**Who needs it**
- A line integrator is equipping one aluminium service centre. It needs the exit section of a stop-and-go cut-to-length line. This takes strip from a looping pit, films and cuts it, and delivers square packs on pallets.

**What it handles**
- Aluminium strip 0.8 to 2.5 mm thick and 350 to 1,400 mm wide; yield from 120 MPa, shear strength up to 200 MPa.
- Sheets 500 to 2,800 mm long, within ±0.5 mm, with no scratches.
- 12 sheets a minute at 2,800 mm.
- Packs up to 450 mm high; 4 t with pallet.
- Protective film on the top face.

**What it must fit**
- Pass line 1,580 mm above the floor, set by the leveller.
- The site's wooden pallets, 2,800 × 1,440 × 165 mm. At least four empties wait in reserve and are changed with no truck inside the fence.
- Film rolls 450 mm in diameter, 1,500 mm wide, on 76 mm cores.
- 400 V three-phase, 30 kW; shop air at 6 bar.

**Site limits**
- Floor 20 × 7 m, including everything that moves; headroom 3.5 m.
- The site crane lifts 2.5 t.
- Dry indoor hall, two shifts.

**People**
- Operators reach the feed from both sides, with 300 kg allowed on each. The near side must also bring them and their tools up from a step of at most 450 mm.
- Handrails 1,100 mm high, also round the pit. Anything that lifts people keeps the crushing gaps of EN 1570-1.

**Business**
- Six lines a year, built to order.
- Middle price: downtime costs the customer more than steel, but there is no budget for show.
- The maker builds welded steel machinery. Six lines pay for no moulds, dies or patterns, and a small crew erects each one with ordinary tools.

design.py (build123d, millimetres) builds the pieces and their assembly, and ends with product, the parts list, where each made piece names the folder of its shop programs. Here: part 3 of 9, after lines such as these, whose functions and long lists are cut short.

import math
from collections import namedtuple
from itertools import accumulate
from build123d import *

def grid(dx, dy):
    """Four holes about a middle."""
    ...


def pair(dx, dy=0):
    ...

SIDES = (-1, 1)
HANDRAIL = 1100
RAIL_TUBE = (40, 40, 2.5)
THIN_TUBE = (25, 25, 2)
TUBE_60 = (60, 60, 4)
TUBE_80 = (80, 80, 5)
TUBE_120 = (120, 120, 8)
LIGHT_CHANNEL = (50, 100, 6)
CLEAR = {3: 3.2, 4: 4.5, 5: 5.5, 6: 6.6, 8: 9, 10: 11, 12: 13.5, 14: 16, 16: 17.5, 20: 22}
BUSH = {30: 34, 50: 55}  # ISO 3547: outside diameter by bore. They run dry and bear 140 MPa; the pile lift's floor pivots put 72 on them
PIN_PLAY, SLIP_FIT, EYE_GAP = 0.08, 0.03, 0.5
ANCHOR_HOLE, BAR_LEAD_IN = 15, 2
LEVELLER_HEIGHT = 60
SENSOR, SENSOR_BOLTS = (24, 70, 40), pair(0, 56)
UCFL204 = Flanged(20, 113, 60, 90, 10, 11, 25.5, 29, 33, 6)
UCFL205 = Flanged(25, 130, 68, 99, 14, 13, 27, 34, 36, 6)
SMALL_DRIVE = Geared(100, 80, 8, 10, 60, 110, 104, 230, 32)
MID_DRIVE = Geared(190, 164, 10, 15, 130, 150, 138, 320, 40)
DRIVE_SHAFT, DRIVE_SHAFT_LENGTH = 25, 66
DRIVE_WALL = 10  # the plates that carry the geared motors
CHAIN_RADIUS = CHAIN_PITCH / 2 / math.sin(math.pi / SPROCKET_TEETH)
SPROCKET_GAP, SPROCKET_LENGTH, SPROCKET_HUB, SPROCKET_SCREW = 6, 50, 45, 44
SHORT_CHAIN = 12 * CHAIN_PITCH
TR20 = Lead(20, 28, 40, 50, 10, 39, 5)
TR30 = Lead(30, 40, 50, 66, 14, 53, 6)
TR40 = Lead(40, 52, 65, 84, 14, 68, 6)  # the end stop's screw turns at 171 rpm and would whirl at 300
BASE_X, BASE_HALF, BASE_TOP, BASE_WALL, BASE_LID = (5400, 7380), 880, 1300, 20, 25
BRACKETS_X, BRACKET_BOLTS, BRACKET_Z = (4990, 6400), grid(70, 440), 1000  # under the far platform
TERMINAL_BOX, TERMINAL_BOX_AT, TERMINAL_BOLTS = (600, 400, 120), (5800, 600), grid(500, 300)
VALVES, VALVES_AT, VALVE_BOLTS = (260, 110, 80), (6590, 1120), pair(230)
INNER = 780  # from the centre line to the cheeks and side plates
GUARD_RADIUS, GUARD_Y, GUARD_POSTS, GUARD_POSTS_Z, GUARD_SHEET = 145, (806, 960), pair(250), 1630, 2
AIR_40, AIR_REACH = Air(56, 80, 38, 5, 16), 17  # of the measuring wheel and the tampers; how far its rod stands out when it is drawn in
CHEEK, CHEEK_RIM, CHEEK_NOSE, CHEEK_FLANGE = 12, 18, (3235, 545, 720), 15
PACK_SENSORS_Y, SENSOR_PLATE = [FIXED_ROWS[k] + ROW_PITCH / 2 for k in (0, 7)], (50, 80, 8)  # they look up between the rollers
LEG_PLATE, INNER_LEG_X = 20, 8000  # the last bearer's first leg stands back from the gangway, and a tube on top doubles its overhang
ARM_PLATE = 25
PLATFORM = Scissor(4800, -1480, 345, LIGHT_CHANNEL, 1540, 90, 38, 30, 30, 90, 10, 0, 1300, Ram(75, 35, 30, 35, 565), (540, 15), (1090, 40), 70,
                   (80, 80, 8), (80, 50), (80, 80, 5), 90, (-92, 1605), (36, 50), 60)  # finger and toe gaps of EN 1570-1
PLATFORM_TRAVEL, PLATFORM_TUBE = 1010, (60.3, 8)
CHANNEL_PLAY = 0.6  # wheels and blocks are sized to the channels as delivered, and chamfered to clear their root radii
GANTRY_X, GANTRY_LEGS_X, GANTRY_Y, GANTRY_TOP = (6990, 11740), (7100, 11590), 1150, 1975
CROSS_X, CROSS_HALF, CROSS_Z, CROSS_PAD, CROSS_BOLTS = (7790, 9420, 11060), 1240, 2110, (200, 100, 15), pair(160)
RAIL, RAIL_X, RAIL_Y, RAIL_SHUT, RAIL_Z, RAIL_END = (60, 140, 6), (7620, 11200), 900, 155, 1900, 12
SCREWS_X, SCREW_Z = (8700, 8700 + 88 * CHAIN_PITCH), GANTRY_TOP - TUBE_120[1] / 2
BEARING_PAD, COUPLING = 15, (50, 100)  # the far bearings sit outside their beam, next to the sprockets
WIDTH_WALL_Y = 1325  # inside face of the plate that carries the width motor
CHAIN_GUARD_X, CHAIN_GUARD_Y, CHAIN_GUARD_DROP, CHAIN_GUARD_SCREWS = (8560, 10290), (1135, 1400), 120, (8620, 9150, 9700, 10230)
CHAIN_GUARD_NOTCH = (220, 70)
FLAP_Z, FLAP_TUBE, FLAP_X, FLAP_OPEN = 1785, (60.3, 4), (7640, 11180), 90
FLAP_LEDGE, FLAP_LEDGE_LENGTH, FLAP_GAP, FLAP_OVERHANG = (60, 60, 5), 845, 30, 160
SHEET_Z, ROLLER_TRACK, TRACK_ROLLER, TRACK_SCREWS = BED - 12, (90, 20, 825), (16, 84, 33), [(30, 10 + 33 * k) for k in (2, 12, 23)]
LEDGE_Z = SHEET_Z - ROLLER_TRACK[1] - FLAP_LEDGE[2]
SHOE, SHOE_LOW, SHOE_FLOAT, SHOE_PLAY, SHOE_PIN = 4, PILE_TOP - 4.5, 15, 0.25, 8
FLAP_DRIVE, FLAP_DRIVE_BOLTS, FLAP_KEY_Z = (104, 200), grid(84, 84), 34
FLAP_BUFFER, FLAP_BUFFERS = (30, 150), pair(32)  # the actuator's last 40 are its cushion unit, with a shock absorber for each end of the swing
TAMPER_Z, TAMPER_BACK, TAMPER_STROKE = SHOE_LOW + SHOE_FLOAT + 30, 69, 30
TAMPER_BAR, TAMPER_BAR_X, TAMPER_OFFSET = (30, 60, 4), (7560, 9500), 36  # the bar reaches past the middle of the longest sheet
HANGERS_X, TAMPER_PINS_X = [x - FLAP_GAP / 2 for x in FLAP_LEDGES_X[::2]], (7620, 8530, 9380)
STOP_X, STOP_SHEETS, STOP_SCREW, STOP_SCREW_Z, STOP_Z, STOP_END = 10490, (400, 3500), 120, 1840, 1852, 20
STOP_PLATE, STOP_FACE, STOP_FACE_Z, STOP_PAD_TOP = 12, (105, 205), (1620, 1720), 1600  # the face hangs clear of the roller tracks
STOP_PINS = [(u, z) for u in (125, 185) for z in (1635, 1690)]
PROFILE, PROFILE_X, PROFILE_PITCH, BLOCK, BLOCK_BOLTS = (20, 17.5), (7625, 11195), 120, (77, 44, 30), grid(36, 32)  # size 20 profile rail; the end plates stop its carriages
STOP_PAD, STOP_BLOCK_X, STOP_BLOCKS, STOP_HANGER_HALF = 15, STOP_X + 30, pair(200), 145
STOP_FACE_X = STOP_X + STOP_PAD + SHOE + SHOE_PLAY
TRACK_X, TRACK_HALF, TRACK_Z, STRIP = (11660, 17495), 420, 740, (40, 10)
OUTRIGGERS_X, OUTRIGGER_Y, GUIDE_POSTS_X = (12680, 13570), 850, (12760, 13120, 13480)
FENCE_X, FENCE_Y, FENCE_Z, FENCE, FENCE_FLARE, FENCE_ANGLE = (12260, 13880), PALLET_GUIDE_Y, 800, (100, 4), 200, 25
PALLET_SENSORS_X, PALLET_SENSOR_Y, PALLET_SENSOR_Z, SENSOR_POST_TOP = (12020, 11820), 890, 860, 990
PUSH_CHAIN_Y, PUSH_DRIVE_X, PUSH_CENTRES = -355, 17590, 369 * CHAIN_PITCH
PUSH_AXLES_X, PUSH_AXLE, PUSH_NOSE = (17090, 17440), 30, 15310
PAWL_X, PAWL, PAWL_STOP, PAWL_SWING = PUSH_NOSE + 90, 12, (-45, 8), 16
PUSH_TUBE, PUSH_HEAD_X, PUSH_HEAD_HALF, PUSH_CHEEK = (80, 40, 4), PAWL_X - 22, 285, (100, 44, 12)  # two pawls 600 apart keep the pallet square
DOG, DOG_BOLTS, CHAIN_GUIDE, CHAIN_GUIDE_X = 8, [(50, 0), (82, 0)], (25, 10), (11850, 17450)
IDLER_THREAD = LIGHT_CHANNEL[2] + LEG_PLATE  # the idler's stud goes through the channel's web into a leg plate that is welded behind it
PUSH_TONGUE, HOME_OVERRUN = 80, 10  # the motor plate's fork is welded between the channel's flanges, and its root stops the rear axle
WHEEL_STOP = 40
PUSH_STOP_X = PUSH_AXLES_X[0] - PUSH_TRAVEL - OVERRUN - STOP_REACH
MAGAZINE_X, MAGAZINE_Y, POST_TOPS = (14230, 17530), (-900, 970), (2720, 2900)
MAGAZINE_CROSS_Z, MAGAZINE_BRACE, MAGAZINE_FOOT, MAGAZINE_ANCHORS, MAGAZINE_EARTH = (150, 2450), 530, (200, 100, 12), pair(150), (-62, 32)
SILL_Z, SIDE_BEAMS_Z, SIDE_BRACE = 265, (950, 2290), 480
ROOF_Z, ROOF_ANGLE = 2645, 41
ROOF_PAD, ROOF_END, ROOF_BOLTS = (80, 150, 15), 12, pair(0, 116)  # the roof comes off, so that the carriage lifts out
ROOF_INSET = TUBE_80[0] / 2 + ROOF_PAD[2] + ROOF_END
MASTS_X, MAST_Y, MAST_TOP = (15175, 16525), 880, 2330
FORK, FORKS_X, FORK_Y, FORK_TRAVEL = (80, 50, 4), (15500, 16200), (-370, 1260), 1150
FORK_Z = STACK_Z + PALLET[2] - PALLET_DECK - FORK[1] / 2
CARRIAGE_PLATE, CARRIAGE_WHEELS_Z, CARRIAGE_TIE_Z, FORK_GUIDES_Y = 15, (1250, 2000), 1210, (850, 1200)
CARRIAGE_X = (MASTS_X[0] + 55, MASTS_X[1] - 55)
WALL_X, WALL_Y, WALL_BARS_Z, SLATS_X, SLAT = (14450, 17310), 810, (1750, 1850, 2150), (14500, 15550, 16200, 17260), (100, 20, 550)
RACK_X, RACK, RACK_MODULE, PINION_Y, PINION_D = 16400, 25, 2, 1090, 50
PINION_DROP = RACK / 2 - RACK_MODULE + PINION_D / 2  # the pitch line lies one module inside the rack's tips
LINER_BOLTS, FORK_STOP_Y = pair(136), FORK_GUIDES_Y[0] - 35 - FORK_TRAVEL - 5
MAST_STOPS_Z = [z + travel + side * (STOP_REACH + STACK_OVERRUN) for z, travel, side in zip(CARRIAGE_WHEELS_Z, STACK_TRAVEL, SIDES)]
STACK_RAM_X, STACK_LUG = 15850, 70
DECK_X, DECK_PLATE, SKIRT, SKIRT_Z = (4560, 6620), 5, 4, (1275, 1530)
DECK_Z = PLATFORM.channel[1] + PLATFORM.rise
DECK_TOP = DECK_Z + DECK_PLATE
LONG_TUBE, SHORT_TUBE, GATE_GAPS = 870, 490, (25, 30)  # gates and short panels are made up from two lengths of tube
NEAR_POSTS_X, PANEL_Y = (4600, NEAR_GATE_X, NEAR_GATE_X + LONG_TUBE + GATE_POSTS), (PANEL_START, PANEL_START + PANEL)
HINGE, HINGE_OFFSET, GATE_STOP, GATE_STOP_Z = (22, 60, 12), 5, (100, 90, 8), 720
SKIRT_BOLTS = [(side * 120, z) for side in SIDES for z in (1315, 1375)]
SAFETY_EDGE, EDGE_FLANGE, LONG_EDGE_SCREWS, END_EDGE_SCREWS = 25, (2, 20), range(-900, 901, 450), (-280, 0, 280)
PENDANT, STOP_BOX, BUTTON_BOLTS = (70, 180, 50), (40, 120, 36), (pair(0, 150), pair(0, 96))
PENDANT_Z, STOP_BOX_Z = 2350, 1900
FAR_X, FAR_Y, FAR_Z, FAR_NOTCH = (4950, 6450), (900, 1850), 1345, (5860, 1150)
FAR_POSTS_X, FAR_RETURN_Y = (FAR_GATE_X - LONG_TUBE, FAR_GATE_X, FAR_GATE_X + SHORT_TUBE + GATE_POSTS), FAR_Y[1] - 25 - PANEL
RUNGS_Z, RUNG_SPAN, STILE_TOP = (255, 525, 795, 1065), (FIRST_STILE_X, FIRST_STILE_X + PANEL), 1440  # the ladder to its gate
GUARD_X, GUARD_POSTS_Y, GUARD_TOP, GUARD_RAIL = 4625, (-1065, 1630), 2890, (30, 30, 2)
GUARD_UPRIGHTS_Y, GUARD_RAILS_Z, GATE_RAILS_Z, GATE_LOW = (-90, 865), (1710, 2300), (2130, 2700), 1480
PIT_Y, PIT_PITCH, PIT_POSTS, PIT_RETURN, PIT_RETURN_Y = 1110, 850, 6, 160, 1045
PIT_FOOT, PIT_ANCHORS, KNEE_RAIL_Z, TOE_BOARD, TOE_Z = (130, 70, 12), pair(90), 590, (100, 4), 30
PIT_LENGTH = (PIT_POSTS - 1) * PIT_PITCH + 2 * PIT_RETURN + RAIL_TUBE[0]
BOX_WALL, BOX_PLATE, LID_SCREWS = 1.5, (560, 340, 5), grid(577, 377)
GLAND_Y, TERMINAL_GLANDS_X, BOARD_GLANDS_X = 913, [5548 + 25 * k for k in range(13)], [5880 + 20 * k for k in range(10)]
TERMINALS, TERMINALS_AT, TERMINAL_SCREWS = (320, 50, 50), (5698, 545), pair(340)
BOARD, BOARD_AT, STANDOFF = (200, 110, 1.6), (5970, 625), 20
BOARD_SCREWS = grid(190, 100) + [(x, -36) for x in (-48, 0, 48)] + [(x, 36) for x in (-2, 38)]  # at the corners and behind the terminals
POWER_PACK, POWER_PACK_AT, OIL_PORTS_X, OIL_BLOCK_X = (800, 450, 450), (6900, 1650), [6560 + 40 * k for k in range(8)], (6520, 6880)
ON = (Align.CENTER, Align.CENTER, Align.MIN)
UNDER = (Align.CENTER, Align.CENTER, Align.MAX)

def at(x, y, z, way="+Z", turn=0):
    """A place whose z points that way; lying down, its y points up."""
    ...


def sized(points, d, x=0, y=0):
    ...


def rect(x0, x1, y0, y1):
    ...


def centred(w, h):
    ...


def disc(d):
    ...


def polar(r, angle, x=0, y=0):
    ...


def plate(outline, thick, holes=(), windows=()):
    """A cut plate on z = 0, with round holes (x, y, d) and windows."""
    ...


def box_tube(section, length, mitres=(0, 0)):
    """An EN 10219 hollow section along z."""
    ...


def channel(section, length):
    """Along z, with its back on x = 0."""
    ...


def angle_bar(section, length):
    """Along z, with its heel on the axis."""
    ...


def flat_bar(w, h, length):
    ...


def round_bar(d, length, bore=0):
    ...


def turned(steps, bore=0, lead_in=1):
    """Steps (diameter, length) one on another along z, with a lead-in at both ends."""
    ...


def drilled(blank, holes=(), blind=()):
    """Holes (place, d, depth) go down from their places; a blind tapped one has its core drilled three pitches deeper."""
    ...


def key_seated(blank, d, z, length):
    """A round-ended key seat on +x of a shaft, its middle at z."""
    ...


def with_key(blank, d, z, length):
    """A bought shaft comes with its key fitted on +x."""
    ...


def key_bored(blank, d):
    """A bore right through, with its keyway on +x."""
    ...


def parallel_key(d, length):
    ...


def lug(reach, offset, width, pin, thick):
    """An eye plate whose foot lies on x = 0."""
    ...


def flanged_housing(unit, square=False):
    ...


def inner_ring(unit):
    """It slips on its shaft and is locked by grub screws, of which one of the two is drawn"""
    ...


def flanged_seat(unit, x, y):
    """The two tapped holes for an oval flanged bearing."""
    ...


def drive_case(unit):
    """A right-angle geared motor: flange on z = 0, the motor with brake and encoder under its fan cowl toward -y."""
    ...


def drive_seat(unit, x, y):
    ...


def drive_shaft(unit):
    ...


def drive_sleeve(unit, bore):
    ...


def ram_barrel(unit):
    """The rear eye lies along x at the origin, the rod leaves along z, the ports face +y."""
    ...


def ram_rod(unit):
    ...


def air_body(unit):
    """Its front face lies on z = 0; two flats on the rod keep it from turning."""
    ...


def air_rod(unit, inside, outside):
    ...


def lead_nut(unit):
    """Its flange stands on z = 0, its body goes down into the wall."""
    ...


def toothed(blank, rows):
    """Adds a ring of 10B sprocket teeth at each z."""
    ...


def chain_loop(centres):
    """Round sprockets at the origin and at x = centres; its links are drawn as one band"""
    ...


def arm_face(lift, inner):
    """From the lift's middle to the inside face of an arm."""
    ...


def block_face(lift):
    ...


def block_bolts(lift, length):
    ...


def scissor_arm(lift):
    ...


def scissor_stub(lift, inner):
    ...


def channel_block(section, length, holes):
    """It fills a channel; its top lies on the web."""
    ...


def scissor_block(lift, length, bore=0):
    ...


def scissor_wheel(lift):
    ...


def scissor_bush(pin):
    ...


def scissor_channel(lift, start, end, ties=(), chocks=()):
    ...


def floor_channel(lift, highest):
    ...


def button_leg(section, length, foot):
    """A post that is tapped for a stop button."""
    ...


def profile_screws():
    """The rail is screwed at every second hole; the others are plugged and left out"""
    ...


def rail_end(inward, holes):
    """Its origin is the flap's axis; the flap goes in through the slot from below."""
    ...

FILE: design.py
def make_near_head_plate():
    stop = (STOP_SCREW, STOP_SCREW_Z - FLAP_Z)
    return rail_end(STOP_SCREW + 62, flanged_seat(UCFL205, 0, 0) + flanged_seat(UCFL204, *stop) + [(*stop, 24)])


def make_far_head_plate():
    return rail_end(0, flanged_seat(UCFL205, 0, 0))


def make_near_tail_plate():
    stop = (STOP_SCREW, STOP_SCREW_Z - FLAP_Z)
    return rail_end(STOP_SCREW + 62, sized(FLAP_DRIVE_BOLTS, 8) + drive_seat(SMALL_DRIVE, *stop) + [(*stop, TR40.d + 2)])


def make_far_tail_plate():
    return rail_end(0, sized(FLAP_DRIVE_BOLTS, 8))


def width_screw(length, keyed):
    """From the coupling outward; the far ones end in a keyed seat for the sprocket."""
    with BuildPart() as piece:
        Cylinder(TR30.d / 2, length - keyed * SPROCKET_LENGTH, align=ON)
        Cylinder(DRIVE_SHAFT / 2, length, align=ON)
    blank = drilled(piece.part, [(at(0, TR30.d / 2, COUPLING[1] / 4, "+Y"), 10, TR30.d)])
    return with_key(blank, DRIVE_SHAFT, length - SPROCKET_LENGTH / 2, 40) if keyed else blank


def make_right_hand_screw():
    return width_screw(GANTRY_Y - 51, False)


def make_left_hand_screw():
    return width_screw(WIDTH_WALL_Y - SPROCKET_GAP - 1, True)


def make_right_hand_nut():
    return lead_nut(TR30)


def make_left_hand_nut():
    return lead_nut(TR30)


def make_coupling():
    d, length = COUPLING
    return drilled(turned([(d, length)], TR30.d + 0.05, 3), [(at(0, d / 2, length / 2 + side * (length / 4 + 1), "+Y"), 10, d) for side in SIDES])


def make_spring_pin():
    return round_bar(10, COUPLING[0], 6)


def make_width_chain():
    return chain_loop(SCREWS_X[1] - SCREWS_X[0])


def make_width_motor_plate():
    return plate(centred(250, 220), DRIVE_WALL, drive_seat(MID_DRIVE, 0, 0) + [(0, 0, 42)])


def make_width_motor_cheek():
    """Its origin is the beam's lower outer edge."""
    reach, drop = WIDTH_WALL_Y - GANTRY_Y - TUBE_120[0] / 2, SHORT_CHAIN + 100 - TUBE_120[1] / 2
    return plate([(-70, 0), (-10, -drop), (reach, -drop), (reach, 0)], 10)


def make_axis_motor():
    return drive_case(MID_DRIVE)


def make_axis_motor_shaft():
    return drive_shaft(MID_DRIVE)


def folded(legs, thick, length):
    """An angle folded from sheet along z: one leg under y = 0 toward +x, the other toward -y, inside radius one thickness."""
    a, b = legs
    return plate([(a, 0), (2 * thick, 0), (0, -2 * thick, 2 * thick), (0, -b), (thick, -b), (thick, -2 * thick), (2 * thick, -thick, -thick), (a, -thick)], length)


def make_chain_guard():
    """Notched round the middle cross member's pad."""
    width = CHAIN_GUARD_Y[1] - CHAIN_GUARD_Y[0]
    blank = folded((width, CHAIN_GUARD_DROP), GUARD_SHEET, CHAIN_GUARD_X[1] - CHAIN_GUARD_X[0])
    with BuildPart() as piece:
        add(blank)
        with Locations((width, 0, CHAIN_GUARD_X[1] - CROSS_X[1])):
            Box(2 * CHAIN_GUARD_NOTCH[1], 10, CHAIN_GUARD_NOTCH[0], mode=Mode.SUBTRACT)
    return drilled(piece.part, [(at(CHAIN_GUARD_Y[1] - GANTRY_Y, 0, CHAIN_GUARD_X[1] - x, "+Y"), CLEAR[6], 2) for x in CHAIN_GUARD_SCREWS])


def make_chain_guard_end():
    return plate(rect(GANTRY_Y + TUBE_120[0] / 2 + 2, CHAIN_GUARD_Y[1], 2 - CHAIN_GUARD_DROP, 2), 2)


def make_flap_tube():
    return round_bar(FLAP_TUBE[0], FLAP_X[1] - FLAP_X[0], FLAP_TUBE[0] - 2 * FLAP_TUBE[1])


def make_flap_pivot():
    return turned([(FLAP_TUBE[0] - 2 * FLAP_TUBE[1] - 0.3, 30), (UCFL205.bore - SLIP_FIT, FLAP_X[0] - RAIL_X[0] + RAIL_END + UCFL205.height)])


def make_flap_drive_pivot():
    face = 30 + RAIL_X[1] + RAIL_END - FLAP_X[1]
    length = face + FLAP_DRIVE[1] - 0.5
    blank = turned([(FLAP_TUBE[0] - 2 * FLAP_TUBE[1] - 0.3, 30), (DRIVE_SHAFT - SLIP_FIT, length - 30)])
    return drilled(key_seated(blank, DRIVE_SHAFT, face + FLAP_KEY_Z, 40), blind=[(at(0, 0, length), 10, 26)])


def make_flap_key():
    return parallel_key(DRIVE_SHAFT, 40)


def make_flap_arm():
    drop = FLAP_Z - LEDGE_Z
    return plate([(-35, -drop), (-5, -drop), (-5, 70 - drop), (42, 0), (0, 42, 42), (-42, 0, 42)], 10, [(0, 0, FLAP_TUBE[0] + 0.3)])


def make_flap_ledge():
    wall = FLAP_LEDGE[2]
    return drilled(angle_bar(FLAP_LEDGE, FLAP_LEDGE_LENGTH), [(at(u + wall, 0, z, "-Y"), CLEAR[5], wall) for u, z in TRACK_SCREWS])


def make_roller_track():
    """It lies along z on its ledge, with a ramp at each end."""
    (w, h, length), (d, face, pitch) = ROLLER_TRACK, TRACK_ROLLER
    middle = (FLAP_LEDGE[2] + w / 2, 0, FLAP_LEDGE_LENGTH / 2)
    with BuildPart() as piece:
        with Locations(middle):
            Box(w, h - 4, length, align=(Align.CENTER, Align.MIN, Align.CENTER))
        chamfer(piece.edges().filter_by(Axis.X).group_by(Axis.Y)[-1], 8)
        with Locations(at(middle[0], h - d / 2, middle[2], "+X")):
            with GridLocations(0, pitch, 1, length // pitch):
                Cylinder(d / 2, face)
    return drilled(piece.part, [(at(u, 0, z, "-Y"), 5, h) for u, z in TRACK_SCREWS])


def make_bearing_25_housing():
    return flanged_housing(UCFL205)


def make_bearing_25_ring():
    return inner_ring(UCFL205)


def make_flap_actuator():
    side, length = FLAP_DRIVE
    with BuildPart() as piece:
        with BuildSketch():
            RectangleRounded(side, side, 8)
            with Locations(FLAP_DRIVE_BOLTS):
                Circle(CLEAR[8] / 2, mode=Mode.SUBTRACT)
        extrude(amount=10)
        Cylinder(side / 2 - 4, length, align=ON)
        with Locations([at(u, 0, length - 20, "-Y") for u, _ in FLAP_BUFFERS]):
            Cylinder(FLAP_BUFFER[0] / 2, FLAP_BUFFER[1], align=ON)
        Cylinder(20.05, length, align=ON, mode=Mode.SUBTRACT)
    return piece.part


def make_flap_actuator_hub():
    return key_bored(round_bar(40, FLAP_DRIVE[1]), DRIVE_SHAFT)


def make_tamper_hanger():
    """Its origin is the flap's axis. It comes down from the rail past the end of a ledge."""
    face, middle, low, back = -RAIL[0] / 2, RAIL_Z - FLAP_Z, TAMPER_Z - TAMPER_BAR[1] / 2 - FLAP_Z, -TAMPER_BACK - 40
    return plate([(back, low), (-TAMPER_BACK, low), (-TAMPER_BACK, 0), (face, middle - 55), (face, middle + 55), (back, middle)], 10)


def make_tamper_plate():
    half, reach = TAMPER_BAR[1] / 2, TAMPER_OFFSET + 5
    return plate(rect(-reach, half, -half, half), 10, sized(grid(AIR_40.bolts, AIR_40.bolts), AIR_40.bolt) + [(0, 0, 20)])


def make_air_cylinder():
    return air_body(AIR_40)


def make_air_rod():
    return drilled(air_rod(AIR_40, 60, AIR_REACH), [(at(0, 0, -AIR_REACH, "-Z"), 8, 20)])


def make_tamper_bar():
    """The heads of its screws lie inside it."""
    w, _, wall = TAMPER_BAR
    spots = [x + TAMPER_OFFSET - TAMPER_BAR_X[0] for x in HANGERS_X]
    holes = [(at(side * w / 2, 0, z, way), d, wall) for z in spots for side, way, d in ((1, "+X", 15), (-1, "-X", CLEAR[8]))]
    holes += [(at(w / 2, 0, x - TAMPER_BAR_X[0], "+X"), 6, wall) for x in TAMPER_PINS_X]
    return drilled(box_tube(TAMPER_BAR, TAMPER_BAR_X[1] - TAMPER_BAR_X[0]), holes)


def shoe(start, end, pins):
    """Its lower edge is y = 0. It hangs on its pins by the upper ends of their slots."""
    r = SHOE_PIN / 2 + SHOE_PLAY
    ends = [(u, z - SHOE_LOW - SHOE_FLOAT + SHOE_PLAY, z - SHOE_LOW - SHOE_PLAY) for u, z in pins]
    slots = [[(u + r, high), (u, high + r, r), (u - r, high, r), (u - r, low), (u, low - r, r), (u + r, low, r)] for u, low, high in ends]
    return plate(rect(start, end, 0, max(z for _, z in pins) - SHOE_LOW + 15), SHOE, windows=slots)


def make_tamper_shoe():
    return shoe(0, TAMPER_BAR_X[1] - TAMPER_BAR_X[0], [(x - TAMPER_BAR_X[0], TAMPER_Z) for x in TAMPER_PINS_X])


def make_shoe_pin():
    """A shoulder screw; its shoulder seats on z = 0."""
    shoulder = SHOE + 2 * SHOE_PLAY
    with BuildPart() as piece:
        Cylinder(3, 9, align=UNDER)
        Cylinder(SHOE_PIN / 2, shoulder, align=ON)
        with Locations((0, 0, shoulder)):
            Cylinder(6.5, 5, align=ON)
        with BuildSketch(Plane.XY.offset(shoulder + 5)):
            RegularPolygon(2, 6, major_radius=False)
        extrude(amount=-3, mode=Mode.SUBTRACT)
    return piece.part


def make_profile_rail():
    with BuildPart() as piece:
        Box(PROFILE_X[1] - PROFILE_X[0], *PROFILE, align=(Align.MIN, Align.CENTER, Align.MIN))
        with Locations([(0, side * PROFILE[0] / 2, 11) for side in SIDES]):  # ball tracks
            Box(PROFILE_X[1] - PROFILE_X[0], 4, 5, align=(Align.MIN, Align.CENTER, Align.CENTER), mode=Mode.SUBTRACT)
        with Locations([(x - PROFILE_X[0], 0, PROFILE[1]) for x in profile_screws()]):
            CounterBoreHole(3, 4.75, 8.5)
    return piece.part


def make_profile_carriage():
    with BuildPart() as piece:
        with Locations((0, 0, BLOCK[2])):
            Box(*BLOCK[:2], BLOCK[2] - 4.5, align=UNDER)
        Box(BLOCK[0], PROFILE[0] + 0.1, PROFILE[1] + 0.05, align=ON, mode=Mode.SUBTRACT)
        with Locations([(0, side * PROFILE[0] / 2, 11) for side in SIDES]):
            Box(BLOCK[0], 3.9, 4.9)
    return drilled(piece.part, [(at(u, v, BLOCK[2]), 5, 9) for u, v in BLOCK_BOLTS])


def make_stop_hanger():
    """Its origin lies midway between the carriages."""
    front, low, half = STOP_FACE_X + STOP_PLATE - STOP_BLOCK_X, STOP_FACE_Z[0] - STOP_Z, STOP_HANGER_HALF
    outline = [(front, low), (front + 70, low), (half, -60), (half, 26), (-half, 26), (-half, -30), (front, -110)]
    return plate(outline, STOP_PLATE, [hole for u, _ in STOP_BLOCKS for hole in sized(BLOCK_BOLTS, CLEAR[5], u)])


def make_stop_face():
    """Its origin is under the rail's middle, level with the shoe's lower edge."""
    (start, end), root, (step, top) = STOP_FACE, RAIL[0] / 2 + BLOCK[2] - 10, [z - SHOE_LOW for z in STOP_FACE_Z]
    return plate([(start, SHOE_FLOAT), (end, SHOE_FLOAT), (end, top), (root, top), (root, step), (start, step)], STOP_PLATE, sized(STOP_PINS, 6, 0, -SHOE_LOW))


def make_stop_shoe():
    return shoe(*STOP_FACE, STOP_PINS)


def make_stop_pad():
    return plate(rect(*STOP_FACE, 0, STOP_PAD_TOP - SHOE_LOW), STOP_PAD)


def make_stop_nut_lug():
    return plate(rect(RAIL[0] / 2 + BLOCK[2] + STOP_PLATE - STOP_SCREW, 46, -38, 38), STOP_PLATE, sized(pair(TR40.bolts), TR40.bolt) + [(0, 0, TR40.body + 0.5)])


def stop_screw_length():
    return UCFL204.height + RAIL_X[1] - RAIL_X[0] + 2 * RAIL_END + SMALL_DRIVE.thick + SMALL_DRIVE.depth - 0.5


def make_stop_screw():
    length = stop_screw_length()
    with BuildPart() as piece:
        Cylinder(STOP_END / 2, length, align=ON)
        with Locations((0, 0, UCFL204.height + RAIL_END + 1)):
            Cylinder(TR40.d / 2, RAIL_X[1] - RAIL_X[0] - 1 + RAIL_END, align=ON)
    return drilled(with_key(piece.part, STOP_END, length - 60, 40), [(at(0, 0, length), 8, 20)])


def make_stop_nut():
    return lead_nut(TR40)


def on_rail(side, x, length, z=FLAP_Z, turn=0):
    """The place of a piece that lies along a rail from x, its own x toward the centre line."""
    return at(x + length * (side > 0), side * RAIL_Y, z, "-X" if side > 0 else "+X", turn)


def make_track_rail():
    idler = PUSH_DRIVE_X - PUSH_CENTRES - TRACK_X[0]
    holes = [(at(0, 0, idler, "-X"), CLEAR[16], LIGHT_CHANNEL[2]), (at(0, 0, PUSH_STOP_X - TRACK_X[0], "-X"), CLEAR[10], LIGHT_CHANNEL[2])]
    return drilled(channel(LIGHT_CHANNEL, TRACK_X[1] - TRACK_X[0]), holes)


def make_wheel_stop():
    """It fills a light channel, and one bolt holds it."""
    return channel_block(LIGHT_CHANNEL, WHEEL_STOP, [(0, 0, 10)])


def make_wear_strip():
    return flat_bar(*STRIP, TRACK_X[1] - TRACK_X[0])


def make_track_leg():
    return box_tube(TUBE_60, TRACK_Z - LIGHT_CHANNEL[1] / 2 - TUBE_60[1] - LEVELLER_HEIGHT - LEG_PLATE)


def make_track_tie():
    return box_tube(TUBE_60, 2 * TRACK_HALF + 10)


def make_track_low_tie():
    return box_tube(RAIL_TUBE, 2 * TRACK_HALF + 10 - 2 * TUBE_60[0])


def make_outrigger():
    return box_tube(RAIL_TUBE, 2 * OUTRIGGER_Y)


def make_fence_bearer():
    return box_tube(RAIL_TUBE, OUTRIGGERS_X[1] - OUTRIGGERS_X[0] - RAIL_TUBE[0])


def make_fence_post():
    return box_tube(THIN_TUBE, FENCE_Z + FENCE[0] - 10 - TRACK_Z + LIGHT_CHANNEL[1] / 2)

def make_fence():
    """Its face lies on y = 0; both ends flare toward +y to lead the pallet in."""
    half, (height, t) = (FENCE_X[1] - FENCE_X[0]) / 2, FENCE
    outer, inner = polar(2 * t, FENCE_ANGLE - 90, half, 2 * t), polar(t, FENCE_ANGLE - 90, half, 2 * t)
    tips = [polar(FENCE_FLARE, FENCE_ANGLE, *point) for point in (outer, inner)]
    right = [(half, 0), (*outer, 2 * t), *tips, inner, (half, t, -t)]
    left = [(-half, t), (-inner[0], inner[1], -t), *[(-x, y) for x, y in tips[::-1]], (-outer[0], outer[1]), (-half, 0, 2 * t)]
    return plate(right + left, height)


def make_sensor_arm():
    return box_tube(THIN_TUBE, PALLET_SENSOR_Y + THIN_TUBE[0] - TRACK_HALF + LIGHT_CHANNEL[0])


def make_sensor_post():
    foot = TRACK_Z - LIGHT_CHANNEL[1] / 2
    return drilled(flat_bar(*THIN_TUBE[:2], SENSOR_POST_TOP - foot), blind=[(at(0, -THIN_TUBE[1] / 2, PALLET_SENSOR_Z + v - foot, "-Y"), 4, 9) for _, v in SENSOR_BOLTS])


def make_pusher_motor_plate():
    end, inside, slot = TRACK_X[1] - PUSH_DRIVE_X, (LIGHT_CHANNEL[1] - CHANNEL_PLAY) / 2 - LIGHT_CHANNEL[2], PUSH_AXLE / 2 + 3
    root = PUSH_AXLES_X[1] + PUSH_AXLE / 2 + HOME_OVERRUN - PUSH_DRIVE_X
    upper = [(100, 100), (end, 100), (end, inside), (end - PUSH_TONGUE, inside), (end - PUSH_TONGUE, slot), (root, slot)]
    return plate(upper + [(x, -z) for x, z in upper[::-1]], DRIVE_WALL, drive_seat(MID_DRIVE, 0, 0) + [(0, 0, 42)])


def idler_reach():
    return TRACK_HALF - LIGHT_CHANNEL[2] + PUSH_CHAIN_Y


def make_chain_idler_stud():
    length = idler_reach() + 8
    with BuildPart() as piece:
        Cylinder(15, length, align=ON)
        Cylinder(8, IDLER_THREAD, align=UNDER)
        with BuildSketch(Plane.XY.offset(length)):
            RegularPolygon(7, 6, major_radius=False)
        extrude(amount=-10, mode=Mode.SUBTRACT)
    return piece.part


def make_chain_idler():
    with BuildPart() as piece:
        with Locations((0, 0, idler_reach())):
            Cylinder(SPROCKET_HUB / 2, 16)
            Cylinder(15.05, 16, mode=Mode.SUBTRACT)
    return toothed(piece.part, [idler_reach()])


def make_pusher_chain():
    return chain_loop(PUSH_CENTRES)


def make_pusher_axle():
    return round_bar(PUSH_AXLE, 2 * (TRACK_HALF - LIGHT_CHANNEL[2] - 1))


def make_pusher_collar():
    return plate(disc(50), 5, [(0, 0, PUSH_AXLE + 0.4)])


def make_pusher_ram():
    return box_tube(PUSH_TUBE, PUSH_AXLES_X[1] + 30 - PUSH_HEAD_X - PUSH_TUBE[0] / 2)


def make_pusher_head():
    return box_tube(PUSH_TUBE, 2 * PUSH_HEAD_HALF)


def make_pusher_cheek():
    return plate(centred(*PUSH_CHEEK[:2]), PUSH_CHEEK[2], [(PAWL_X + PAWL_STOP[0] - PUSH_HEAD_X, PAWL_STOP[1] - 5, 8)])


def make_pusher_dog():
    """It lies between the chain's runs, and is screwed to the link that closes the upper one."""
    return plate(rect(-25, 100, -22, 22), DOG, [(0, 0, PUSH_AXLE + 0.4), *sized(DOG_BOLTS, CLEAR[8])])


def make_chain_anchor():
    """Both ends of the chain are pinned to its head, one by a tensioning screw; pins and screw are left off"""
    return plate(rect(DOG_BOLTS[0][0] - 18, DOG_BOLTS[1][0] + 18, -14, CHAIN_RADIUS + 3), DOG, sized(DOG_BOLTS, 8))


def make_chain_guide():
    """It carries the chain's lower run."""
    return flat_bar(*CHAIN_GUIDE, CHAIN_GUIDE_X[1] - CHAIN_GUIDE_X[0])


def make_pawl_stud():
    blank = turned([(28, 3), (20 - PIN_PLAY, PAWL + 2 * EYE_GAP)])
    length = 3 + PAWL + 2 * EYE_GAP
    return drilled(blank, [(at(0, 0, length), 8, length)])


def make_pawl():
    """Its tail outweighs its nose, which a pallet's bearer presses down on the way back."""
    nose, arm, start = PUSH_NOSE - PAWL_X, math.hypot(*PAWL_STOP), math.degrees(math.atan2(PAWL_STOP[1], PAWL_STOP[0]))
    outline = [(nose, 10), (-50, -8), (0, -20), (170, -20), (170, 12), (20, 22), (-20, 30), (nose + 8, 52), (nose, 52)]
    ends = start, start - PAWL_SWING
    slot = [(*polar(arm + 4.2, ends[0]), arm + 4.2), (*polar(4, ends[0] + 90, *polar(arm, ends[0])), 4.3), (*polar(arm - 4.2, ends[0]), 4.3),
            (*polar(arm - 4.2, ends[1]), 4.2 - arm), (*polar(4, ends[1] - 90, *polar(arm, ends[1])), 4.3), (*polar(arm + 4.2, ends[1]), 4.3)]
    return plate(outline, PAWL, [(0, 0, 20)], [slot])


def make_pawl_stop():
    return round_bar(8, 30, 5)


def make_near_post():
    return button_leg(TUBE_80, POST_TOPS[0] - MAGAZINE_FOOT[2], MAGAZINE_FOOT[2])


def make_far_post():
    return box_tube(TUBE_80, POST_TOPS[1] - MAGAZINE_FOOT[2])


def make_magazine_cap():
    return plate(centred(*TUBE_80[:2]), 4)


def make_magazine_foot():
    return plate(centred(*MAGAZINE_FOOT[:2]), MAGAZINE_FOOT[2], sized(MAGAZINE_ANCHORS, ANCHOR_HOLE) + [(*MAGAZINE_EARTH, 8)])


def make_magazine_cross_beam():
    return box_tube(TUBE_80, MAGAZINE_Y[1] - MAGAZINE_Y[0] - TUBE_80[0])


def make_magazine_brace():
    return box_tube(TUBE_60, MAGAZINE_BRACE * math.sqrt(2), (-45, 45))


def make_side_brace():
    return box_tube(RAIL_TUBE, SIDE_BRACE * math.sqrt(2), (-45, 45))


def make_magazine_sill():
    return box_tube(TUBE_80, MAGAZINE_X[1] - MAGAZINE_X[0] - TUBE_80[0])


def make_side_beam():
    return box_tube(TUBE_80, MASTS_X[0] + LIGHT_CHANNEL[0] - 5 - MAGAZINE_X[0] - TUBE_80[0] / 2)


def make_rear_side_beam():
    return box_tube(TUBE_80, MAGAZINE_X[1] - TUBE_80[0] / 2 - MASTS_X[1] + LIGHT_CHANNEL[0] - 5)


def make_roof_brace():
    return box_tube(TUBE_60, (MAGAZINE_Y[1] - MAGAZINE_Y[0] - TUBE_80[0] / 2 - ROOF_INSET) / math.cos(math.radians(ROOF_ANGLE)), (-ROOF_ANGLE, -ROOF_ANGLE))


def make_roof_beam():
    return box_tube(TUBE_80, MAGAZINE_X[1] - MAGAZINE_X[0] - 2 * ROOF_INSET)


def make_roof_pad():
    return plate(centred(*ROOF_PAD[:2]), ROOF_PAD[2], sized(ROOF_BOLTS, 10))


def make_roof_end():
    return plate(centred(*ROOF_PAD[:2]), ROOF_END, sized(ROOF_BOLTS, CLEAR[10]))


def make_mast():
    return drilled(channel(LIGHT_CHANNEL, MAST_TOP - MAGAZINE_FOOT[2]), [(at(0, 0, z - MAGAZINE_FOOT[2], "-X"), CLEAR[10], LIGHT_CHANNEL[2]) for z in MAST_STOPS_Z])


def make_stack_lug():
    return lug(STACK_LUG, 0, 60, PLATFORM.ram.pin, ARM_PLATE)


def make_carriage_side():
    """Its origin is the mast's middle at the height of the forks."""
    front, back, top = WALL_Y - MAST_Y, FORK_GUIDES_Y[1] - MAST_Y, WALL_BARS_Z[-1] + 30 - FORK_Z
    pinion = (PINION_Y - MAST_Y, -PINION_DROP)
    holes = [(0, z - FORK_Z, PLATFORM.pin + 0.5) for z in CARRIAGE_WHEELS_Z] + drive_seat(SMALL_DRIVE, *pinion) + [(*pinion, 26)]
    return plate([(front, -100), (back, -100), (back, 100), (140, 260), (45, 390), (45, top), (front, top)], CARRIAGE_PLATE, holes)


def make_carriage_stub():
    collar = CARRIAGE_X[0] - MASTS_X[0] - LIGHT_CHANNEL[2] - ARM_PLATE - 0.5
    return turned([(PLATFORM.pin + 0.3, CARRIAGE_PLATE), (PLATFORM.pin + 20, collar), (PLATFORM.pin - PIN_PLAY, ARM_PLATE - 1)])


def carriage_width():
    return CARRIAGE_X[1] - CARRIAGE_X[0] - 2 * CARRIAGE_PLATE


def make_carriage_tie():
    return box_tube(TUBE_80, carriage_width())


def make_fork_frame():
    """Its origin is at the height of the forks, over the cylinder."""
    windows = [[(x - STACK_RAM_X + u, v) for u, v in centred(w, h)] for x, w, h in [(x, FORK[0] + 8, FORK[1] + 8) for x in FORKS_X] + [(RACK_X, RACK + 0.6, RACK + 0.6)]]
    holes = [hole for x in FORKS_X for hole in sized(LINER_BOLTS, 10, x - STACK_RAM_X)]
    return plate(rect(-carriage_width() / 2, carriage_width() / 2, -90, 90), 15, holes, windows)


def make_fork_liner():
    return plate(centred(170, 120), 20, sized(LINER_BOLTS, CLEAR[10]), [centred(FORK[0] + 0.6, FORK[1] + 0.6)])


def make_wall_beam():
    return box_tube(TUBE_60, WALL_X[1] - WALL_X[0])


def make_slat():
    return flat_bar(*SLAT)


def make_fork():
    """A pin near its tip ends its travel."""
    return drilled(box_tube(FORK, FORK_Y[1] - FORK_Y[0]), [(at(FORK[0] / 2, 0, FORK_Y[1] - FORK_STOP_Y, "+X"), 10, FORK[0])])


def make_fork_stop():
    return round_bar(10, 100, 6)


def make_fork_yoke():
    start = FORKS_X[0] - 50
    return drilled(flat_bar(20, 60, RACK_X + 25 - start), [(at(10, 0, RACK_X - start, "+X"), CLEAR[10], 20)])


def make_rack():
    return drilled(flat_bar(RACK, RACK, FORK_Y[1] - FORK_Y[0]), [(at(0, 0, 0, "-Z"), 10, 24)])


def make_pinion():
    reach, through = CARRIAGE_X[1] - RACK_X, SMALL_DRIVE.thick + SMALL_DRIVE.depth
    with BuildPart() as piece:
        with Locations((0, 0, -reach)):
            Cylinder(PINION_D / 2 - 1.25 * RACK_MODULE, RACK)  # drawn to its roots and the rack to its tips
            Cylinder(12.5, reach, align=ON)
        Cylinder(TR20.d / 2, through, align=ON)
    return drilled(with_key(piece.part, TR20.d, 50, 40), [(at(0, 0, through), 8, 20)])


def make_small_motor():
    return drive_case(SMALL_DRIVE)


def make_small_motor_sleeve():
    return drive_sleeve(SMALL_DRIVE, TR20.d)


def brace(x, y, z, way, reach):
    """The place of a 45 degree brace under a beam, from a post that it leaves reach below (x, y, z)."""
    along = Vector(way)
    return Plane(Vector(x, y, z - reach), along - Vector(0, 0, 1), along + Vector(0, 0, 1)).location


def make_platform_arm():
    return scissor_arm(PLATFORM)


def make_platform_inner_stub():
    return scissor_stub(PLATFORM, True)


def make_platform_outer_stub():
    return scissor_stub(PLATFORM, False)


def make_platform_beam():
    return box_tube(PLATFORM.beam, 2 * arm_face(PLATFORM, True))


def make_platform_pivot_tube():
    return round_bar(PLATFORM_TUBE[0], 2 * arm_face(PLATFORM, True), PLATFORM_TUBE[0] - 2 * PLATFORM_TUBE[1])


def make_arm_spacer():
    """It keeps the finger gap between the crossing arms."""
    return turned([(PLATFORM.collar, PLATFORM.gaps[0] - EYE_GAP)], PLATFORM.middle)


def make_platform_outer_tie():
    return box_tube((60, 60, 8), 2 * arm_face(PLATFORM, False))


def make_platform_rod_lug():
    """Its eye stands above the arms, so that the cylinder keeps its lever when the deck is down."""
    x, y, r = PLATFORM.reach, -PLATFORM.front[1], PLATFORM.ram.pin + 5
    return plate([(0, -25), polar(r, 240, x, y), (x + r, y, r), (*polar(r, 55, x, y), r), (0, 25)], ARM_PLATE, [(x, y, PLATFORM.ram.pin)])


def make_platform_floor_lug():
    return lug(PLATFORM.reach, PLATFORM.rear[1], 34, PLATFORM.ram.pin, ARM_PLATE)


def make_platform_ram_tie():
    return flat_bar(*PLATFORM.tie, 2 * block_face(PLATFORM))


def make_platform_end_tie():
    return box_tube(PLATFORM.end_tie, 2 * block_face(PLATFORM))


def make_platform_tie_plate():
    return scissor_block(PLATFORM, PLATFORM.tie_plate)


def make_platform_pivot_block():
    return scissor_block(PLATFORM, PLATFORM.block, BUSH[PLATFORM.pin])


def make_wheel():
    return scissor_wheel(PLATFORM)


def make_bush_30():
    return scissor_bush(PLATFORM.pin)


def make_platform_floor_channel():
    return floor_channel(PLATFORM, PLATFORM.rise)


def make_frame_rod():
    """Stands upright on the floor frame."""
    return round_bar(20, 170)


def make_deck_channel():
    return scissor_channel(PLATFORM, DECK_X[0] + SKIRT + 12, DECK_X[1] - SKIRT)


def make_ram_barrel():
    return ram_barrel(PLATFORM.ram)


def make_ram_rod():
    return ram_rod(PLATFORM.ram)


def make_deck():
    return plate(rect(0, DECK_X[1] - DECK_X[0] - 2 * SKIRT, -PLATFORM.half, PLATFORM.half), DECK_PLATE)


def long_skirt(top):
    length = DECK_X[1] - DECK_X[0] - 2 * SKIRT
    holes = [(PLATFORM.x + u - DECK_X[0] - SKIRT, DECK_Z - PLATFORM.channel[1] / 2 - SKIRT_Z[0], 30) for u, _ in block_bolts(PLATFORM, PLATFORM.block)]
    return plate(rect(0, length, 0, top - SKIRT_Z[0]), SKIRT, holes + [(length / 2 + u, EDGE_FLANGE[1] / 2, 4) for u in LONG_EDGE_SCREWS])


def make_outer_skirt():
    return long_skirt(SKIRT_Z[1])


def make_inner_skirt():
    return long_skirt(DECK_TOP)


def end_skirt(holes=()):
    return plate(rect(-PLATFORM.half - SKIRT, PLATFORM.half + SKIRT, 0, SKIRT_Z[1] - SKIRT_Z[0]), SKIRT, [*holes, *[(u, EDGE_FLANGE[1] / 2, 4) for u in END_EDGE_SCREWS]])


def make_end_skirt():
    return end_skirt()


def make_bolted_skirt():
    return end_skirt([(y, z - SKIRT_Z[0], CLEAR[8]) for y, z in SKIRT_BOLTS])


def make_skirt_tab():
    return plate(rect(-20, 20, SKIRT_BOLTS[0][1] - 15 - DECK_Z, 0), 12, [(0, z - DECK_Z, 8) for _, z in SKIRT_BOLTS[:2]])


def safety_edge(length, screws):
    """Its origin is the middle of a skirt's lower outer edge. A touch from below stops the platform."""
    thick, height = EDGE_FLANGE
    with BuildPart() as piece:
        with BuildSketch():
            with Locations((thick, 0)):
                Rectangle(SAFETY_EDGE, SAFETY_EDGE, align=Align.MAX)
            Rectangle(thick, height, align=Align.MIN)
        extrude(amount=length / 2, both=True)
    return drilled(piece.part, [(at(thick, height / 2, z, "+X"), CLEAR[4], thick) for z in screws])


def make_long_safety_edge():
    return safety_edge(DECK_X[1] - DECK_X[0] - 2 * SAFETY_EDGE, LONG_EDGE_SCREWS)


def make_end_safety_edge():
    return safety_edge(2 * (PLATFORM.half + SKIRT), END_EDGE_SCREWS)


def make_platform_post():
    return box_tube(RAIL_TUBE, HANDRAIL - RAIL_TUBE[1])


def make_button_post():
    """Tapped for the pendant and the stop button."""
    spots = [z - DECK_TOP + v for z, bolts in zip((PENDANT_Z, STOP_BOX_Z), BUTTON_BOLTS) for _, v in bolts]
    return drilled(box_tube((*RAIL_TUBE[:2], 4), HANDRAIL - RAIL_TUBE[1]), [(at(0, -RAIL_TUBE[1] / 2, z, "-Y"), 4, 4) for z in spots])


def make_near_handrail():
    return box_tube(RAIL_TUBE, NEAR_POSTS_X[1] - NEAR_POSTS_X[0] + RAIL_TUBE[0])


def make_near_knee_rail():
    return box_tube(THIN_TUBE, NEAR_POSTS_X[1] - NEAR_POSTS_X[0] + RAIL_TUBE[0])


def make_end_handrail():
    return box_tube(RAIL_TUBE, 2 * PLATFORM.half - 2 * 25 + RAIL_TUBE[0])


def make_end_knee_rail():
    return box_tube(THIN_TUBE, 2 * PLATFORM.half - 2 * 25 - RAIL_TUBE[0])


def make_short_tube():
    """A rail of the far gate, and the handrail of a short panel."""
    return box_tube(RAIL_TUBE, SHORT_TUBE)


def make_short_bar():
    """A knee rail of the far gate or of a short panel, and a rung of the ladder."""
    return box_tube(THIN_TUBE, SHORT_TUBE - 2 * RAIL_TUBE[0])


def gate_stiles(posts):
    """In x: the middles of the closing and the hanging stile."""
    return posts[1] + RAIL_TUBE[0] + GATE_GAPS[0], posts[2] - RAIL_TUBE[0] - GATE_GAPS[1]


def make_long_tube():
    """A stile of either gate, a rail of the near gate, and the far handrail."""
    return box_tube(RAIL_TUBE, LONG_TUBE)


def make_near_gate_bar():
    return box_tube(THIN_TUBE, LONG_TUBE - 2 * RAIL_TUBE[0])


def make_hinge_pin():
    """The lower half, whose rib is welded to the post."""
    d, height, pin = HINGE
    with BuildPart() as piece:
        Cylinder(d / 2, height, align=UNDER)
        Box(GATE_GAPS[1] / 2, 8, height, align=(Align.MIN, Align.CENTER, Align.MAX))
        Cylinder(pin / 2, height + EYE_GAP, align=ON)
        with Locations((0, 0, height + EYE_GAP)):
            Cylinder(d / 2, 6, align=ON)
    return piece.part


def make_hinge_knuckle():
    d, height, pin = HINGE
    with BuildPart() as piece:
        Cylinder(d / 2, height, align=ON)
        Box(GATE_GAPS[1] / 2, 8, height, align=(Align.MAX, Align.CENTER, Align.MIN))
        Cylinder(pin / 2 + 0.05, height, align=ON, mode=Mode.SUBTRACT)
    return piece.part


def make_gate_stop():
    """Its origin faces the middle of the closing stile, which the gate switch senses through the hole."""
    w, h, thick = GATE_STOP
    return plate(rect(20 - w, 20, -h / 2, h / 2), thick, [(0, 0, 21), *sized(SENSOR_BOLTS, 4)])


def make_gate_switch():
    w, h, _ = SENSOR
    with BuildPart() as piece:
        Box(w, h, 6, align=ON)
        Box(w, 44, 24, align=ON)
        Cylinder(9, GATE_STOP[2] - 1, align=UNDER)
        with Locations(SENSOR_BOLTS):
            Cylinder(CLEAR[4] / 2, 6, align=ON, mode=Mode.SUBTRACT)
    return piece.part


def make_ladder_stile():
    return box_tube(RAIL_TUBE, STILE_TOP)


def make_cable_duct():
    return box_tube((30, 20, 2), HANDRAIL - SKIRT_Z[1] + DECK_TOP - 20)


def button_box(size, bolts, buttons):
    with BuildPart() as piece:
        with BuildSketch():
            RectangleRounded(*size[:2], 8)
            with Locations(bolts):
                Circle(CLEAR[4] / 2, mode=Mode.SUBTRACT)
        extrude(amount=4)
        with BuildSketch():
            RectangleRounded(size[0], 2 * bolts[1][1] - 14, 8)
        extrude(amount=size[2])
        for v, d, high in buttons:
            with Locations((0, v, size[2])):
                Cylinder(d / 2, high, align=ON)
    return piece.part


def make_pendant():
    return button_box(PENDANT, BUTTON_BOLTS[0], [(v, 28, 10) for v in (-30, 30)])


def make_stop_button():
    return button_box(STOP_BOX, BUTTON_BOLTS[1], [(0, 22, 14), (0, 32, 8)])


def make_far_deck():
    length, notch = FAR_X[1] - FAR_X[0], FAR_NOTCH[0] - FAR_X[0]
    return plate([(0, FAR_Y[0]), (notch, FAR_Y[0]), (notch, FAR_NOTCH[1]), (length, FAR_NOTCH[1]), (length, FAR_Y[1]), (0, FAR_Y[1])], DECK_PLATE)


def far_bracket(wall):
    reach = FAR_Y[1] - wall - 12
    return plate([(0, 0), (0, BRACKET_Z - 250 - FAR_Z), (reach - 300, BRACKET_Z - 90 - FAR_Z), (reach, -230), (reach, 0)], 6)


def make_cheek_bracket():
    return far_bracket(INNER + CHEEK)


def make_base_bracket():
    return far_bracket(BASE_HALF)


def make_joist():
    return box_tube(TUBE_60, BRACKETS_X[1] - BRACKETS_X[0] - 6)


def make_bracket_flange():
    return plate(centred(110, 520), 12, sized(BRACKET_BOLTS, CLEAR[12]))


def make_far_skirt():
    return plate(rect(0, FAR_X[1] - FAR_X[0], -130, 110), SKIRT)


def make_far_end_skirt():
    return plate(rect(FAR_NOTCH[1], FAR_Y[1], -130, 110), SKIRT)


def make_far_knee_rail():
    return box_tube(THIN_TUBE, FAR_POSTS_X[1] - FAR_POSTS_X[0] - RAIL_TUBE[0])


def make_tall_post():
    return button_leg(TUBE_80, GUARD_TOP - MAGAZINE_FOOT[2], MAGAZINE_FOOT[2])


def make_tall_post_foot():
    return plate(centred(*MAGAZINE_FOOT[:2]), MAGAZINE_FOOT[2], sized(MAGAZINE_ANCHORS, ANCHOR_HOLE))


def make_tall_post_cap():
    return make_magazine_cap()


def make_guard_top_rail():
    return box_tube(GUARD_RAIL, GUARD_POSTS_Y[1] - GUARD_POSTS_Y[0] - TUBE_80[0])


def make_guard_low_rail():
    return box_tube(GUARD_RAIL, GUARD_UPRIGHTS_Y[1] - GUARD_POSTS_Y[0] - (TUBE_80[0] + RAIL_TUBE[0]) / 2)


def make_guard_mid_rail():
    return box_tube(GUARD_RAIL, GUARD_UPRIGHTS_Y[1] - GUARD_UPRIGHTS_Y[0] - RAIL_TUBE[0])


def make_guard_gate_rail():
    return box_tube(RAIL_TUBE, GUARD_POSTS_Y[1] - GUARD_UPRIGHTS_Y[1] - (TUBE_80[0] + RAIL_TUBE[0]) / 2)


def make_guard_upright():
    return box_tube(RAIL_TUBE, GUARD_TOP - 40 - GUARD_RAILS_Z[0] - GUARD_RAIL[1] / 2)


def make_gate_upright():
    return box_tube(RAIL_TUBE, GUARD_TOP - 40 - GATE_LOW)


def make_guard_rod():
    return round_bar(12, 250)


def make_pit_post():
    return box_tube(RAIL_TUBE, HANDRAIL - RAIL_TUBE[1] - PIT_FOOT[2])


def make_pit_foot():
    return plate(centred(*PIT_FOOT[:2]), PIT_FOOT[2], sized(PIT_ANCHORS, ANCHOR_HOLE))


def make_pit_handrail():
    return box_tube(RAIL_TUBE, PIT_LENGTH)


def make_pit_return():
    return box_tube(RAIL_TUBE, PIT_Y - PIT_RETURN_Y)


def make_pit_knee_rail():
    return box_tube(THIN_TUBE, PIT_LENGTH)


def make_toe_board():
    return flat_bar(*TOE_BOARD[::-1], PIT_LENGTH)


def make_toe_return():
    return flat_bar(*TOE_BOARD[::-1], PIT_Y - PIT_RETURN_Y + RAIL_TUBE[0] + TOE_BOARD[1])


def on_wall(x, z, height=0):
    """A place on the far wall of the base."""
    return at(x, BASE_HALF + height, z, "+Y")


def make_terminal_box():
    w, h, depth = TERMINAL_BOX
    with BuildPart() as piece:
        Box(w, h, depth, align=ON)
        with Locations((0, 0, BOX_WALL)):
            Box(w - 2 * BOX_WALL, h - 2 * BOX_WALL, depth, align=ON, mode=Mode.SUBTRACT)
        with Locations([(u, v, depth) for u, v in LID_SCREWS]):
            Box(20, 20, 20, align=UNDER)
        with Locations(at(w / 2, 60, depth / 2, "+X")):  # line socket
            Box(165, 90, 40, align=ON)
    glands = [(at(TERMINAL_BOX_AT[0] - x, -h / 2, GLAND_Y - BASE_HALF, "-Y"), d, BOX_WALL) for xs, d in ((TERMINAL_GLANDS_X, 21), (BOARD_GLANDS_X, 10)) for x in xs]
    return drilled(piece.part, glands + [(at(u, v, BOX_WALL), CLEAR[8], BOX_WALL) for u, v in TERMINAL_BOLTS] + [(at(u, v, depth), 6, 14) for u, v in LID_SCREWS])


def make_terminal_box_lid():
    return plate(centred(*TERMINAL_BOX[:2]), 2, sized(LID_SCREWS, CLEAR[6]))


def make_mounting_plate():
    holes = [hole for screws, (x, z) in ((TERMINAL_SCREWS, TERMINALS_AT), (BOARD_SCREWS, BOARD_AT)) for hole in sized(screws, 4, TERMINAL_BOX_AT[0] - x, z - TERMINAL_BOX_AT[1])]
    return plate(centred(*BOX_PLATE[:2]), BOX_PLATE[2], holes + sized(TERMINAL_BOLTS, CLEAR[8]))


def make_terminal_strip():
    with BuildPart() as piece:
        Box(TERMINALS[0] + 40, 35, 4, align=ON)
        Box(*TERMINALS, align=ON)
        with Locations(TERMINAL_SCREWS):
            Cylinder(CLEAR[4] / 2, 4, align=ON, mode=Mode.SUBTRACT)
    return piece.part


def make_standoff():
    with BuildPart() as piece:
        with BuildSketch():
            RegularPolygon(3.5, 6, major_radius=False)
        extrude(amount=STANDOFF)
        Cylinder(2, BOX_PLATE[2], align=UNDER)
    return drilled(piece.part, [(at(0, 0, STANDOFF), 4, 10)])


def make_distribution_board():
    return plate(centred(*BOARD[:2]), BOARD[2], sized(BOARD_SCREWS, 4.3))


def make_valve_island():
    w, h, depth = VALVES
    with BuildPart() as piece:
        Box(w, h, 15, align=ON)
        with GridLocations(32, 0, 6, 1):
            Box(30, h, depth, align=ON)
        with Locations(VALVE_BOLTS):
            Cylinder(CLEAR[6] / 2, 15, align=ON, mode=Mode.SUBTRACT)
    return piece.part


def make_power_pack():
    w, depth, h = POWER_PACK
    with BuildPart() as piece:
        Box(w, depth, h, align=ON)
        with Locations((200, 40, h)):  # motor
            Cylinder(130, 380, align=ON)
        with Locations((-250, 120, h)):  # accumulator
            Cylinder(80, 330, align=ON)
        with Locations((OIL_BLOCK_X[0] - POWER_PACK_AT[0], -depth / 2, h)):  # valve block
            Box(OIL_BLOCK_X[1] - OIL_BLOCK_X[0], 120, 140, align=Align.MIN)
    return piece.part


def make_light_sensor():
    w, h, depth = SENSOR
    with BuildPart() as piece:
        Box(w, h, 6, align=ON)
        Box(w, 44, depth, align=ON)
        Cylinder(8, depth + 2, align=ON)
        with Locations(SENSOR_BOLTS):
            Cylinder(CLEAR[4] / 2, 6, align=ON, mode=Mode.SUBTRACT)
    return piece.part


def make_loop_scanner():
    with BuildPart() as piece:
        Box(SENSOR_PLATE[0], SENSOR[1], 6, align=ON)
        Box(SENSOR_PLATE[0], 44, 50, align=ON)
        with Locations((0, 0, 50)):
            Cylinder(21, SENSOR_PLATE[0] - 4, rotation=(0, 90, 0))
        with Locations(SENSOR_BOLTS):
            Cylinder(CLEAR[4] / 2, 6, align=ON, mode=Mode.SUBTRACT)
    return piece.part


def lead(d, finish, *steps):
    """A cable or hose from corner to corner. A name says which body carries what follows; None keeps a coordinate."""
    body, corners = "frame", []
    for step in steps:
        if isinstance(step, str):
            body = step
            continue
        point = Vector(*[tuple(corners[-1][1])[k] if value is None else value for k, value in enumerate(step)])
        if not corners or (point - corners[-1][1]).length > d / 2:
            corners.append((body, point))
    through = []
    for k, ((first, start), (second, end)) in enumerate(zip(corners, corners[1:])):
        way, bend = (end - start).normalized(), min(4 * d, 0.45 * (end - start).length)
        through += [[first, list(start + way * bend * (k > 0)), list(way)], [second, list(end - way * bend * (k < len(corners) - 2)), list(way)]]
    return {"d": d, "finish": finish, "through": through}
